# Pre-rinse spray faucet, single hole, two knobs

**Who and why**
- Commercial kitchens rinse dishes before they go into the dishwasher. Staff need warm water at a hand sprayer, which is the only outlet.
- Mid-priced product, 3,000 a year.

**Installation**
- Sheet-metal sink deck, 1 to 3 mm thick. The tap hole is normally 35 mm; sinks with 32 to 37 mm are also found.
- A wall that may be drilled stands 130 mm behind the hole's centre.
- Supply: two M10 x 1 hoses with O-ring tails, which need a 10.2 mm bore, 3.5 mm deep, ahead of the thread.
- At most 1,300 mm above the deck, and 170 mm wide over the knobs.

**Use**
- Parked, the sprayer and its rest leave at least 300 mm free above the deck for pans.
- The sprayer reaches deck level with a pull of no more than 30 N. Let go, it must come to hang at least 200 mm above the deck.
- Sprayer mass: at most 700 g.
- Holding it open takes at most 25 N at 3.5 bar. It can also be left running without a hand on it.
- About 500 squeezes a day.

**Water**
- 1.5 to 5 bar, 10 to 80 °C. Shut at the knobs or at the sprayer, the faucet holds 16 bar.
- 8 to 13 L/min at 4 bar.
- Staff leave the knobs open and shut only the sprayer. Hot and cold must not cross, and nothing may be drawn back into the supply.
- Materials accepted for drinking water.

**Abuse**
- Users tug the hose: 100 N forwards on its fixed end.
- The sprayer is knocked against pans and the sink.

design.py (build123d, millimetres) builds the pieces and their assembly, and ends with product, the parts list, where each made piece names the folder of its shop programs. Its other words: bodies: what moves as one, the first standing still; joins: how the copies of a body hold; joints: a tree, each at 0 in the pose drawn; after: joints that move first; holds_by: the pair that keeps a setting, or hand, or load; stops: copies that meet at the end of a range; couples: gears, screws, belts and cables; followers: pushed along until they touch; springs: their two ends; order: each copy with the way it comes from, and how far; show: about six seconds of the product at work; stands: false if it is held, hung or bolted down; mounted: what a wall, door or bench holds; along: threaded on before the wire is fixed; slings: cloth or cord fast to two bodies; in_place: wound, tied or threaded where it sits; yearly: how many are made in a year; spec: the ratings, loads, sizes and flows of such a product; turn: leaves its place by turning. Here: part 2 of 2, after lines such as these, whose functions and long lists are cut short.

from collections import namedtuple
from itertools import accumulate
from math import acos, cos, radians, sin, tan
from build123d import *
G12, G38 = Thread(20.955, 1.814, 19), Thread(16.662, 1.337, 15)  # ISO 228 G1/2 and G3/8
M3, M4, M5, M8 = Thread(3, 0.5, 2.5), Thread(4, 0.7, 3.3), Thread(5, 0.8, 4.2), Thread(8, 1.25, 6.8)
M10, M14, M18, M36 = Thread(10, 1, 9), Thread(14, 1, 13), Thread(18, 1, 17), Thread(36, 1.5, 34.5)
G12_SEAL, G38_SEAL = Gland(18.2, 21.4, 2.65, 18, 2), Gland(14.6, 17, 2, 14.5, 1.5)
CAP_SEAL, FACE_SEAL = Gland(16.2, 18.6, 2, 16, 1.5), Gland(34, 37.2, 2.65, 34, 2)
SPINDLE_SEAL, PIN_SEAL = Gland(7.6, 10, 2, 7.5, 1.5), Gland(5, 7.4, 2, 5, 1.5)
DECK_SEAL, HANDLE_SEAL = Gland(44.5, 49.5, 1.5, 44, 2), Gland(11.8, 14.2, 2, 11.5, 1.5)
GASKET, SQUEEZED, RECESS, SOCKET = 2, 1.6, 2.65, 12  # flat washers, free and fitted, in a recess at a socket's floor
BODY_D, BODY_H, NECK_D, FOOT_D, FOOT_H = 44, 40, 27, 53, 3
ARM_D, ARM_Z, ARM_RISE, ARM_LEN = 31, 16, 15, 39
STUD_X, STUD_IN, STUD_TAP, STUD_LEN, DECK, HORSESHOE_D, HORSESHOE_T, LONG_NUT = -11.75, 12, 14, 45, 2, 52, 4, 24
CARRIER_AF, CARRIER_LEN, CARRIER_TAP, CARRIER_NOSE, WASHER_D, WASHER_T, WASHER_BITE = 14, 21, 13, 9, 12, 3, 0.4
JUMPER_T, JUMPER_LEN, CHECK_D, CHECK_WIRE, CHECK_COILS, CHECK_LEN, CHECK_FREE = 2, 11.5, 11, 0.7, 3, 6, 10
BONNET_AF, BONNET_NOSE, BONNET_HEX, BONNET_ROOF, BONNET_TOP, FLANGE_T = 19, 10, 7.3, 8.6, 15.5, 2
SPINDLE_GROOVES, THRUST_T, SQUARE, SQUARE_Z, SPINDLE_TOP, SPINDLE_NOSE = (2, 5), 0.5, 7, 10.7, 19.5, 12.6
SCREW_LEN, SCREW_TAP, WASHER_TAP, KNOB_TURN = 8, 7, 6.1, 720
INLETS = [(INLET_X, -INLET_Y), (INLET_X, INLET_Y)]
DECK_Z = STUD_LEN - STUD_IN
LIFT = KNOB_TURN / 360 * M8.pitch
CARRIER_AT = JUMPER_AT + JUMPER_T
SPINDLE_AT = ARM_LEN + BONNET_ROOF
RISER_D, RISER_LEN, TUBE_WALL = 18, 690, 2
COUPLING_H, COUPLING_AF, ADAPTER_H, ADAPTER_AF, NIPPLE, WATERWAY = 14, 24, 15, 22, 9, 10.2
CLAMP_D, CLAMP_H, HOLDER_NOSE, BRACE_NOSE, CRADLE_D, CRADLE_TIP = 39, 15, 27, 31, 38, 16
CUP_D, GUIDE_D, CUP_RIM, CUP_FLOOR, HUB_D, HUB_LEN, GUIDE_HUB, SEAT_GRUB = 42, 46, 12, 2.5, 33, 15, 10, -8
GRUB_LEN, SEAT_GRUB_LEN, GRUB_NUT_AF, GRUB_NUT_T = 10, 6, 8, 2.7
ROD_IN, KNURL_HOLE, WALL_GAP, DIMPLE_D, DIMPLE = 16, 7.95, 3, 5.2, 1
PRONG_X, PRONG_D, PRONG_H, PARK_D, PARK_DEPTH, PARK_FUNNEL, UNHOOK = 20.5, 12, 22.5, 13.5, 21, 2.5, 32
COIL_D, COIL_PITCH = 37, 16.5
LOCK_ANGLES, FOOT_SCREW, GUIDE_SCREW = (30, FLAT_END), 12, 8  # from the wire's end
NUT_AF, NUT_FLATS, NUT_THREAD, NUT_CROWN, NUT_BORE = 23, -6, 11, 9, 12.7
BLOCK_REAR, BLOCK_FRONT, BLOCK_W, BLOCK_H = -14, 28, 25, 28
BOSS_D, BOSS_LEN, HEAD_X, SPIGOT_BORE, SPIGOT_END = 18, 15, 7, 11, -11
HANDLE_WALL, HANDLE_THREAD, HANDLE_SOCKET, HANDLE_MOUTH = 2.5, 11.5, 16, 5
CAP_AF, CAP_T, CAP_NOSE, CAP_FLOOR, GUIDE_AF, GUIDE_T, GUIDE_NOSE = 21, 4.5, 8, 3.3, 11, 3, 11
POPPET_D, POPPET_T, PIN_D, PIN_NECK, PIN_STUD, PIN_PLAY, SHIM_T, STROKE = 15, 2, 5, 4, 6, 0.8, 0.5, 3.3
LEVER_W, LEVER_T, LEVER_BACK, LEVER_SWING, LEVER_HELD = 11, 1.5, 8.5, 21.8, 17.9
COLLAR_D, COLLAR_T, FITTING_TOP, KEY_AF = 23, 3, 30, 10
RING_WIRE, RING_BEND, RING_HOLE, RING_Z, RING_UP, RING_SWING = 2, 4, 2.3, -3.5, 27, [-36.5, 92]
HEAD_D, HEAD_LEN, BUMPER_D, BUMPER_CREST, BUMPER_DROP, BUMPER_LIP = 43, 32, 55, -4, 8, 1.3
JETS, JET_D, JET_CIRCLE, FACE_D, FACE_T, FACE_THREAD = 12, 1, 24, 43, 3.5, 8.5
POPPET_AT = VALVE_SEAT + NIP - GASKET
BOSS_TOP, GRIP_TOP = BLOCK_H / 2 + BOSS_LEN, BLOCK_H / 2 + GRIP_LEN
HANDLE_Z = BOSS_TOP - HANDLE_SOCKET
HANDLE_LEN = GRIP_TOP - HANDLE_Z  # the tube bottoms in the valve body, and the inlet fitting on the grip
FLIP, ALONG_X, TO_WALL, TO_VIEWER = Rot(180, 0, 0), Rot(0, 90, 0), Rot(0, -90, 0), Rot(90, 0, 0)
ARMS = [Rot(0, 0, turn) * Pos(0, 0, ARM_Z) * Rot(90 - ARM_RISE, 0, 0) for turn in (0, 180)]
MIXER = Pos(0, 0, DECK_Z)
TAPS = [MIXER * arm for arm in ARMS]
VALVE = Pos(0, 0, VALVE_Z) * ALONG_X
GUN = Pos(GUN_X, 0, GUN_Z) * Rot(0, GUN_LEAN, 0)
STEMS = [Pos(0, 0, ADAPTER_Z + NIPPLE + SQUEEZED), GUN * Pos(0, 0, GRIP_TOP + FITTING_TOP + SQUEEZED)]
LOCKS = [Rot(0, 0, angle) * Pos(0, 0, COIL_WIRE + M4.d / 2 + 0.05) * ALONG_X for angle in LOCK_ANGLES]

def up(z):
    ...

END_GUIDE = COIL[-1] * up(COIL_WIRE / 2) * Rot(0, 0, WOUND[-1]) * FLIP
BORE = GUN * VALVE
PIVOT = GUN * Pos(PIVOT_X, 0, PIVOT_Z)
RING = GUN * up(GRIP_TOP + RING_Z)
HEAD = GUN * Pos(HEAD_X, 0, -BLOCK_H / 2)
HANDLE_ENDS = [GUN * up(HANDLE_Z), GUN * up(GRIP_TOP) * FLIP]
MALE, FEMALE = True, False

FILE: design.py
THREADS = {
    "Mixer body": [*[(FEMALE, G12, ARM_LEN, ARM_LEN - BONNET_NOSE, arm) for arm in ARMS], (FEMALE, G12, BODY_H, BODY_H - SOCKET),
                   (FEMALE, M8, 0, STUD_IN, Pos(STUD_X, 0, 0))],
    "Bonnet": [(MALE, G12, 0, -BONNET_NOSE)],
    "Spindle": [(MALE, M8, 0, -SPINDLE_NOSE), (FEMALE, M3, SPINDLE_TOP, SPINDLE_TOP - SCREW_TAP)],
    "Carrier": [(FEMALE, M8, CARRIER_LEN, CARRIER_LEN - CARRIER_TAP)],
    "Jumper": [(FEMALE, M3, 0, WASHER_TAP)],
    "Coupling": [(MALE, G12, 0, -NIPPLE), (FEMALE, M18, COUPLING_H, COUPLING_H - SOCKET)],
    "Hose adapter": [(MALE, G12, 0, -NIPPLE), (FEMALE, M18, ADAPTER_H, ADAPTER_H - SOCKET)],
    "Riser": [(MALE, M18, 0, SOCKET), (MALE, M18, RISER_LEN, RISER_LEN - SOCKET)],
    "Wall rod": [(MALE, M8, 0, ROD_IN)],
    "Brace clamp": [(FEMALE, M8, BRACE_NOSE, RISER_D / 2, TO_WALL)],
    "Spring seat": [(FEMALE, M4, CUP_D / 2, RISER_D / 2, lock) for lock in LOCKS],
    "End guide": [(FEMALE, M4, GUIDE_D / 2, COIL_D / 2, lock) for lock in LOCKS],
    "Union nut": [(FEMALE, G12, -NUT_THREAD, 0)],
    "Inlet fitting": [(MALE, G12, FITTING_TOP, FITTING_TOP - NIPPLE), (FEMALE, M14, HANDLE_MOUTH - BOSS_LEN, 0)],
    "Handle tube": [(MALE, M14, 0, HANDLE_THREAD), (MALE, M14, HANDLE_LEN, HANDLE_LEN - HANDLE_THREAD)],
    "Valve body": [(FEMALE, M14, BOSS_TOP - HANDLE_MOUTH, HANDLE_Z), (FEMALE, M18, BLOCK_REAR, BLOCK_REAR + CAP_NOSE, VALVE),
                   (FEMALE, M10, BLOCK_FRONT, BLOCK_FRONT - GUIDE_NOSE, VALVE), (MALE, G38, 0, -NIPPLE, Pos(HEAD_X, 0, -BLOCK_H / 2))],
    "Valve cap": [(MALE, M18, 0, -CAP_NOSE)],
    "Pin guide": [(MALE, M10, 0, -GUIDE_NOSE)],
    "Poppet": [(FEMALE, M3, 0, -SCREW_TAP)],
    "Push pin": [(MALE, M3, 0, -PIN_STUD)],
    "Sleeve nut": [(FEMALE, M4, -LEVER_W, -LEVER_W / 2)],
    "Head": [(FEMALE, G38, 0, -NIPPLE), (FEMALE, M36, -HEAD_LEN, FACE_THREAD - HEAD_LEN)],
    "Spray face": [(MALE, M36, 0, -FACE_THREAD)],
}


def thread(male, size, z0, z1, place=Location()):
    return {"male": male, "d": size.d, "pitch": size.pitch, "from": at(place * up(z0)), "to": at(place * up(z1))}


def made(material, finish, *names, **more):
    return {name: {"folder": name.lower().replace(" ", "_").replace("-", "_"), "material": material, "finish": finish,
                   "threads": [thread(*t) for t in THREADS.get(name, [])], **more} for name in names}


def at(place):
    return list(place.position)


def way(place, sign=1):
    return list(Plane(place).z_dir * sign)


def put(names, source, travel):
    return {"put": names.split(", "), "from": source, "travel": travel}


def group(name, first, *steps):
    return {"group": name, "steps": [{"put": [first]}, *steps]}


def copies(n, *names):
    return [f"{name}-{n}" for name in names]

def headwork(n, arm):
    """The steps that build one headwork, screw it in and fit its knob."""
    out, back = way(arm), way(arm, -1)
    return [
        group(f"jumper {n}", f"Jumper-{n}", put(f"Seat washer-{n}", back, 10), put(f"Washer screw-{n}", back, 12)),
        {"group": f"headwork {n}", "steps": [
            {"put": [f"Spindle-{n}"]}, put(f"Spindle O-ring-{2 * n - 1}, Spindle O-ring-{2 * n}", out, 25),
            put(f"Bonnet-{n}", out, 40), put(f"Thrust washer-{n}", out, 15), put(f"Clip-{n}", way(arm * ALONG_X, -1), 15),
            put(f"Carrier-{n}", back, 25), put(f"Check spring-{n}", back, 10), put(f"@jumper {n}", back, 15), put(f"Body O-ring-{n}", back, 30)]},
        put(f"@headwork {n}", out, 35), put(f"Knob-{n}", out, 35), put(f"Knob screw-{n}", out, 15), put(f"Knob cap-{n}", out, 10)]


SIDES = list(zip((1, 2), ("hot", "cold"), TAPS))
ABOVE, BELOW, FRONT, BACK, NEAR, FAR = [0, 0, 1], [0, 0, -1], [1, 0, 0], [-1, 0, 0], [0, -1, 0], [0, 1, 0]
SEALS = {"Deck": DECK_SEAL, "Body": G12_SEAL, "Spindle": SPINDLE_SEAL, "Handle": HANDLE_SEAL,
         "Cap": CAP_SEAL, "Pin": PIN_SEAL, "Head": G38_SEAL, "Face": FACE_SEAL}

product = {
    "name": "Pre-rinse spray faucet",
    "yearly": 3000,
    "pieces": {
        **made("brass CC754S", "chrome", "Mixer body"),
        **made("brass CW617N", "brass", "Bonnet", "Spindle", "Carrier", "Jumper", "Hose stem", "Poppet"),
        **made("brass CW617N", "chrome", "Coupling", "Hose adapter", "Union nut", "Inlet fitting", "Valve body", "Valve cap", "Pin guide"),
        **made("stainless steel 304", "stainless steel", "Wall rod", "Holder rod"),  # cold-drawn bar, yield 550 MPa
        **made("brass C260", "chrome", "Riser"),
        **made("brass C260", "brass", "Handle tube"),
        **made("stainless steel 303", "stainless steel", "Push pin", "Sleeve nut"),

        **made("stainless steel 304", "stainless steel", "Lever", "Horseshoe washer", "Check spring"),
        **made("stainless steel 304", "stainless steel", "Ferrule", set=True),
        **made("stainless spring steel 301", "stainless steel", "Return spring"),
        **made("stainless spring steel 301", "stainless steel", "Hold-open ring", flexible=True),
        **made("stainless spring steel 301", "stainless steel", "Support spring"),
        **made("ABS", "chrome", "Knob", "Knob cap"),
        **made("PA6-GF30", "black plastic", "Holder clamp", "Brace clamp", "Wall flange", "Cradle", "Spring seat", "Grip", "Head"),
        **made("PA6", "black plastic", "End guide"),
        **made("TPU", "black rubber", "Bumper"),  # 80 Shore A
        **made("acetal (POM)", "black plastic", "Spray face"),
        **made("rubber EPDM", "black rubber", "Seat washer", "Poppet washer", "Flat washer"),
        **{f"{name} O-ring": {"bought": f"ORING {seal.ring}x{seal.cord}", "material": "rubber EPDM"} for name, seal in SEALS.items()},
        "Hose": {"bought": "braided EPDM water hose 8 x 13, grey cover, 16 bar, 90 C", "material": "rubber EPDM", "finish": "#b8b8b8 plastic", "grams": 170},
        "Stud": {"bought": f"ROD M8x{STUD_LEN}", "material": "stainless steel 304"},
        "Long nut": {"bought": "coupling nut DIN 6334 M8", "material": "brass", "finish": "brass",
                     "threads": [thread(FEMALE, M8, 0, LONG_NUT)]},
        "Thrust washer": {"bought": f"shim washer DIN 988 10 x 16 x {THRUST_T}", "material": "stainless steel 304", "finish": "stainless steel"},
        "Poppet shim": {"bought": f"shim washer DIN 988 {PIN_NECK} x 8 x {SHIM_T}", "material": "stainless steel 304", "finish": "stainless steel"},
        "Clip": {"bought": "DIN6799 8", "material": "stainless steel 304"},
        "Washer screw": {"bought": f"ISO7045 M3x{SCREW_LEN}", "material": "stainless steel 304"},
        "Knob screw": {"bought": f"ISO7045 M3x{SCREW_LEN}", "material": "stainless steel 304"},
        "Pivot screw": {"bought": "ISO7380 M4x6", "material": "stainless steel 304"},
        "Guide screw": {"bought": f"ISO7380 M4x{GUIDE_SCREW}", "material": "stainless steel 304"},
        "Foot screw": {"bought": f"ISO4026 M4x{FOOT_SCREW}", "material": "stainless steel 304"},
        **{name: {"bought": f"cup-point set screw ISO 4029 M5x{length}", "material": "stainless steel 304", "finish": "stainless steel",
                  "threads": [thread(MALE, M5, 0, -length)]} for name, length in (("Grub screw", GRUB_LEN), ("Seat screw", SEAT_GRUB_LEN))},
        "Grub nut": {"bought": "square nut DIN 562 M5", "material": "stainless steel 304", "finish": "stainless steel",
                     "threads": [thread(FEMALE, M5, 0, GRUB_NUT_T)]},
    },
    "bodies": {
        "frame": [],
        **{f"{tap} knob": [*copies(n, "Spindle", "Clip", "Knob", "Knob screw", "Knob cap"), f"Spindle O-ring-{2 * n - 1}", f"Spindle O-ring-{2 * n}"]
           for n, tap, _ in SIDES},
        **{f"{tap} carrier": copies(n, "Carrier", "Check spring") for n, tap, _ in SIDES},
        **{f"{tap} jumper": copies(n, "Jumper", "Seat washer", "Washer screw") for n, tap, _ in SIDES},
        "gun": [*copies(1, "Valve body", "Valve cap", "Cap O-ring", "Return spring", "Pin O-ring", "Pin guide", "Sleeve nut", "Pivot screw",
                        "Handle tube", "Handle O-ring", "Grip", "Inlet fitting", "Head", "Head O-ring", "Bumper", "Face O-ring", "Spray face"),
                *copies(2, "Handle O-ring", "Hose stem", "Ferrule", "Union nut"), "Flat washer-4"],
        "lever": ["Lever-1"],
        "poppet": copies(1, "Poppet", "Poppet washer", "Poppet shim", "Push pin"),
        "ring": ["Hold-open ring-1"],
    },
    "joins": [
        *[[f"Knob cap-{n}", f"Knob-{n}", "snap"] for n in (1, 2)],
        ["Holder rod-1", "Holder clamp-1", "press"], ["Holder rod-1", "Cradle-1", "press"],
        ["Deck O-ring-1", "Mixer body-1", "press"],  # stretched into its groove, and squeezed by the deck
        *[[f"Ferrule-{n}", other, "crimp"] for n in (1, 2) for other in ("Hose-1", f"Hose stem-{n}")],
        # These are screwed together with a thread-locking compound for drinking water
        *[[*copies(n, *pair), "glue"] for n in (1, 2) for pair in (("Washer screw", "Jumper"), ("Knob screw", "Spindle"))],
        *[[*copies(1, *pair), "glue"] for pair in (("Pivot screw", "Sleeve nut"), ("Push pin", "Poppet"), ("Riser", "Coupling"), ("Riser", "Hose adapter"),
                                                   ("Handle tube", "Valve body"), ("Handle tube", "Inlet fitting"))],
    ],
    "joints": [
        *[{"name": tap, "type": "hinge", "on": "frame", "moves": f"{tap} knob", "at": at(arm * up(SPINDLE_AT)), "axis": way(arm), "range": [0, KNOB_TURN],
           "holds_by": [f"Spindle O-ring-{2 * n}", f"Bonnet-{n}"]} for n, tap, arm in SIDES],
        *[{"name": f"{tap} lift", "type": "slide", "on": "frame", "moves": f"{tap} carrier", "at": at(arm * up(ARM_LEN)), "axis": way(arm), "range": [0, LIFT]}
          for _, tap, arm in SIDES],
        # With its tap open, a jumper returns to the seat whenever the water stands or would flow back
        *[{"name": f"{tap} check", "type": "slide", "on": f"{tap} carrier", "moves": f"{tap} jumper", "at": at(arm * up(CARRIER_AT + CHECK_LEN)),
           "axis": way(arm, -1), "range": [0, LIFT], "after": {tap: KNOB_TURN}, "holds_by": "load"} for _, tap, arm in SIDES],
        # Lifted off the cradle, the gun is free in all directions on its hose, and bends the support spring down into the sink
        {"name": "take", "type": "turn-slide", "on": "frame", "moves": "gun", "at": at(END_GUIDE), "axis": way(GUN), "about": NEAR,
         "range": {"slide": [0, 160], "turn": [0, 90]}, "after": {"take.slide": UNHOOK}, "holds_by": "hand"},
        {"name": "squeeze", "type": "hinge", "on": "gun", "moves": "lever", "at": at(PIVOT), "axis": NEAR, "range": [0, LEVER_SWING]},
        {"name": "valve", "type": "slide", "on": "gun", "moves": "poppet", "at": at(BORE * up(BLOCK_FRONT)), "axis": way(BORE, -1), "range": [0, STROKE]},
        {"name": "latch", "type": "hinge", "on": "gun", "moves": "ring", "at": at(RING), "axis": FAR, "range": RING_SWING,
         "holds_by": ["Hold-open ring-1", "Inlet fitting-1"]},
    ],
    "couples": [{"follows": f"{tap} lift", "drive": tap, "ratio": M8.pitch / 360, "left": True, "between": copies(n, "Carrier", "Spindle")}
                for n, tap, _ in SIDES],
    "followers": [{"joint": "valve", "between": ["Push pin-1", "Lever-1"], "toward": -1}],
    "slings": [["Hose-1", "frame", "gun"]],  # a hose that bends and slides through the end guide
    "springs": [{"copy": "Return spring-1", "from": ["gun", at(BORE * up(BLOCK_REAR - CAP_FLOOR))], "to": ["poppet", at(BORE * up(POPPET_AT - POPPET_T))]},
                *[{"copy": f"Check spring-{n}", "from": [f"{tap} carrier", at(arm * up(CARRIER_AT + CHECK_LEN))],
                   "to": [f"{tap} jumper", at(arm * up(CARRIER_AT))]} for n, tap, arm in SIDES]],
    "stops": [
        *[{"joint": f"{tap} lift", "at": 0, "between": [f"Seat washer-{n}", "Mixer body-1"]} for n, tap, _ in SIDES],
        *[{"joint": f"{tap} lift", "at": LIFT, "between": copies(n, "Carrier", "Spindle")} for n, tap, _ in SIDES],
        *[{"joint": f"{tap} check", "at": 0, "between": copies(n, "Jumper", "Carrier")} for n, tap, _ in SIDES],
        *[{"joint": f"{tap} check", "at": LIFT, "between": [f"Seat washer-{n}", "Mixer body-1"]} for n, tap, _ in SIDES],
        {"joint": "take.slide", "at": 0, "between": ["Bumper-1", "Cradle-1"]},
        {"joint": "squeeze", "at": 0, "between": ["Lever-1", "Valve body-1"]},
        {"joint": "squeeze", "at": LEVER_SWING, "between": ["Lever-1", "Grip-1"]},
        {"joint": "valve", "at": 0, "between": ["Poppet washer-1", "Valve body-1"]},
        *[{"joint": "latch", "at": end, "between": ["Hold-open ring-1", other]} for end, other in zip(RING_SWING, ("Union nut-2", "Grip-1"))],
    ],
    "order": [
        {"put": ["Mixer body-1"]},
        *[step for n, _, arm in SIDES for step in headwork(n, arm)],
        put("Deck O-ring-1", BELOW, 10), put("Stud-1", BELOW, 20), put("Horseshoe washer-1", BELOW, 45), put("Long nut-1", BELOW, 45),
        group("coupling", "Coupling-1", put("Body O-ring-3", BELOW, 15), put("Flat washer-1", ABOVE, 20)),
        put("@coupling", ABOVE, 20), put("Riser-1", ABOVE, 20),
        group("holder", "Holder clamp-1", put("Holder rod-1", FRONT, 20), put("Cradle-1", FRONT, 20), put("Grub nut-1", BELOW, 15)),
        put("@holder", ABOVE, 400), put("Grub screw-1", NEAR, 15),
        group("brace", "Brace clamp-1", put("Wall rod-1", BACK, 20), put("Grub nut-2", BELOW, 15)),
        put("@brace", ABOVE, 250), put("Grub screw-2", NEAR, 15),
        group("flange", "Wall flange-1", put("Grub nut-3", BACK, 20)),
        put("@flange", BACK, 25), put("Grub screw-3", NEAR, 25),
        group("seat", "Spring seat-1", put("Grub nut-4", BELOW, 15)),
        put("@seat", ABOVE, 180), put("Seat screw-1", NEAR, 15),
        group("adapter", "Hose adapter-1", put("Flat washer-2", BELOW, 20)),
        put("@adapter", ABOVE, 20),
        group("poppet", "Push pin-1", *[put(name, way(BORE, -1), 12) for name in copies(1, "Poppet shim", "Poppet washer", "Poppet")]),
        group("handle", "Handle tube-1", *[put(f"Handle O-ring-{n}", way(end, -1), 15) for n, end in enumerate(HANDLE_ENDS, 1)]),
        group("cap", "Valve cap-1", put("Cap O-ring-1", way(BORE), 12)),
        group("face", "Spray face-1", put("Face O-ring-1", way(GUN), 12)),
        group("gun", "Valve body-1", put("@poppet", way(BORE, -1), 70), put("Return spring-1", way(BORE, -1), 25), put("@cap", way(BORE, -1), 20),
              put("Pin O-ring-1", way(BORE), 40), put("Pin guide-1", way(BORE), 40), put("@handle", way(GUN), 20),
              put("Grip-1", way(GUN), 130), put("Inlet fitting-1", way(GUN), 20),
              {"put": ["Hold-open ring-1"], "in_place": "opened"},  # its legs are sprung into the grip's holes, one after the other
              put("Lever-1", way(BORE), 30), put("Sleeve nut-1", NEAR, 25), put("Pivot screw-1", FAR, 20),
              put("Head O-ring-1", way(GUN, -1), 15), put("Head-1", way(GUN, -1), 15), put("Bumper-1", way(GUN, -1), 15), put("@face", way(GUN, -1), 25)),
        *[group(f"hose end {n}", f"Hose stem-{n}", put(f"Union nut-{n}", way(stem), 45), put(f"Flat washer-{n + 2}", way(stem, -1), 15))
          for n, stem in enumerate(STEMS, 1)],
        group("hose", "Hose-1", *[put(name, way(stem, -1), 35) for n, stem in enumerate(STEMS, 1) for name in (f"Ferrule-{n}", f"@hose end {n}")],
              *[{"put": [name], "along": "Hose-1"} for name in copies(1, "Support spring", "End guide")],
              *[put(f"Guide screw-{n}", way(END_GUIDE * lock), 15) for n, lock in enumerate(LOCKS, 1)], put("@gun", way(GUN, -1), 20)),
        put("@hose", ABOVE, 170),  # the spring is held 180 up the hose while the nut is tightened, and then let into its seat
        *[put(f"Foot screw-{n}", way(lock), 15) for n, lock in enumerate(LOCKS, 1)],
    ],
    "show": [
        {"move": {"hot": KNOB_TURN, "cold": KNOB_TURN / 2}, "seconds": 1.2},
        {"move": {"take.slide": UNHOOK}, "seconds": 0.4},
        {"move": {"take.turn": 12}, "seconds": 0.8},
        {"move": {"squeeze": LEVER_SWING}, "seconds": 0.6},
        {"move": {"latch": 30}, "seconds": 0.4},
        {"move": {"squeeze": LEVER_HELD}, "seconds": 0.5},
        {"move": {"squeeze": LEVER_SWING}, "seconds": 0.2},
        {"move": {"latch": 0}, "seconds": 0.3},
        {"move": {"squeeze": 0}, "seconds": 0.4},
        {"move": {"take.turn": 0}, "seconds": 0.6},
        {"move": {"take.slide": 0}, "seconds": 0.3},
        {"move": {"hot": 0, "cold": 0}, "seconds": 1},
    ],
    "stands": False,
    "mounted": ["Mixer body-1", "Horseshoe washer-1", "Wall flange-1"],
    "spec": {
        "size": [None, 150, DECK_Z + 1115],
        "mates": [["Mixer body-1", "M10x1"], ["Hose adapter-1", "G1/2"], ["Inlet fitting-1", "G1/2"]],
        "work": [{"drive": "squeeze", "by": "hand", "out": "valve", "travel": STROKE},
                 *[{"drive": tap, "by": "hand", "out": f"{tap} lift", "travel": LIFT, "newtons": 200} for _, tap, _ in SIDES]],
        "loads": [*[{"in": name, "bar": 16} for name in copies(1, "Mixer body", "Riser", "Valve body")], {"in": "Head-1", "bar": 5},
                  {"joint": "squeeze", "newtons": 100}, {"joint": "hot", "newton_metres": 4}, {"on": "Hose adapter-1", "newtons": 100, "way": FRONT}],
        "flows": [{"of": "water", "bar": 5, "in": at(MIXER * Pos(*inlet)), "out": at(HEAD * Pos(JET_CIRCLE / 2, 0, 2 - HEAD_LEN)), "bore": 5,
                   "open": {tap: KNOB_TURN, "squeeze": LEVER_SWING}, "shut": {tap: KNOB_TURN, "squeeze": LEVER_SWING, **shut}}
                  for tap, inlet in zip(("hot", "cold"), INLETS) for shut in ({tap: 0}, {"squeeze": 0}, {f"{tap} check": LIFT})],
    },
}
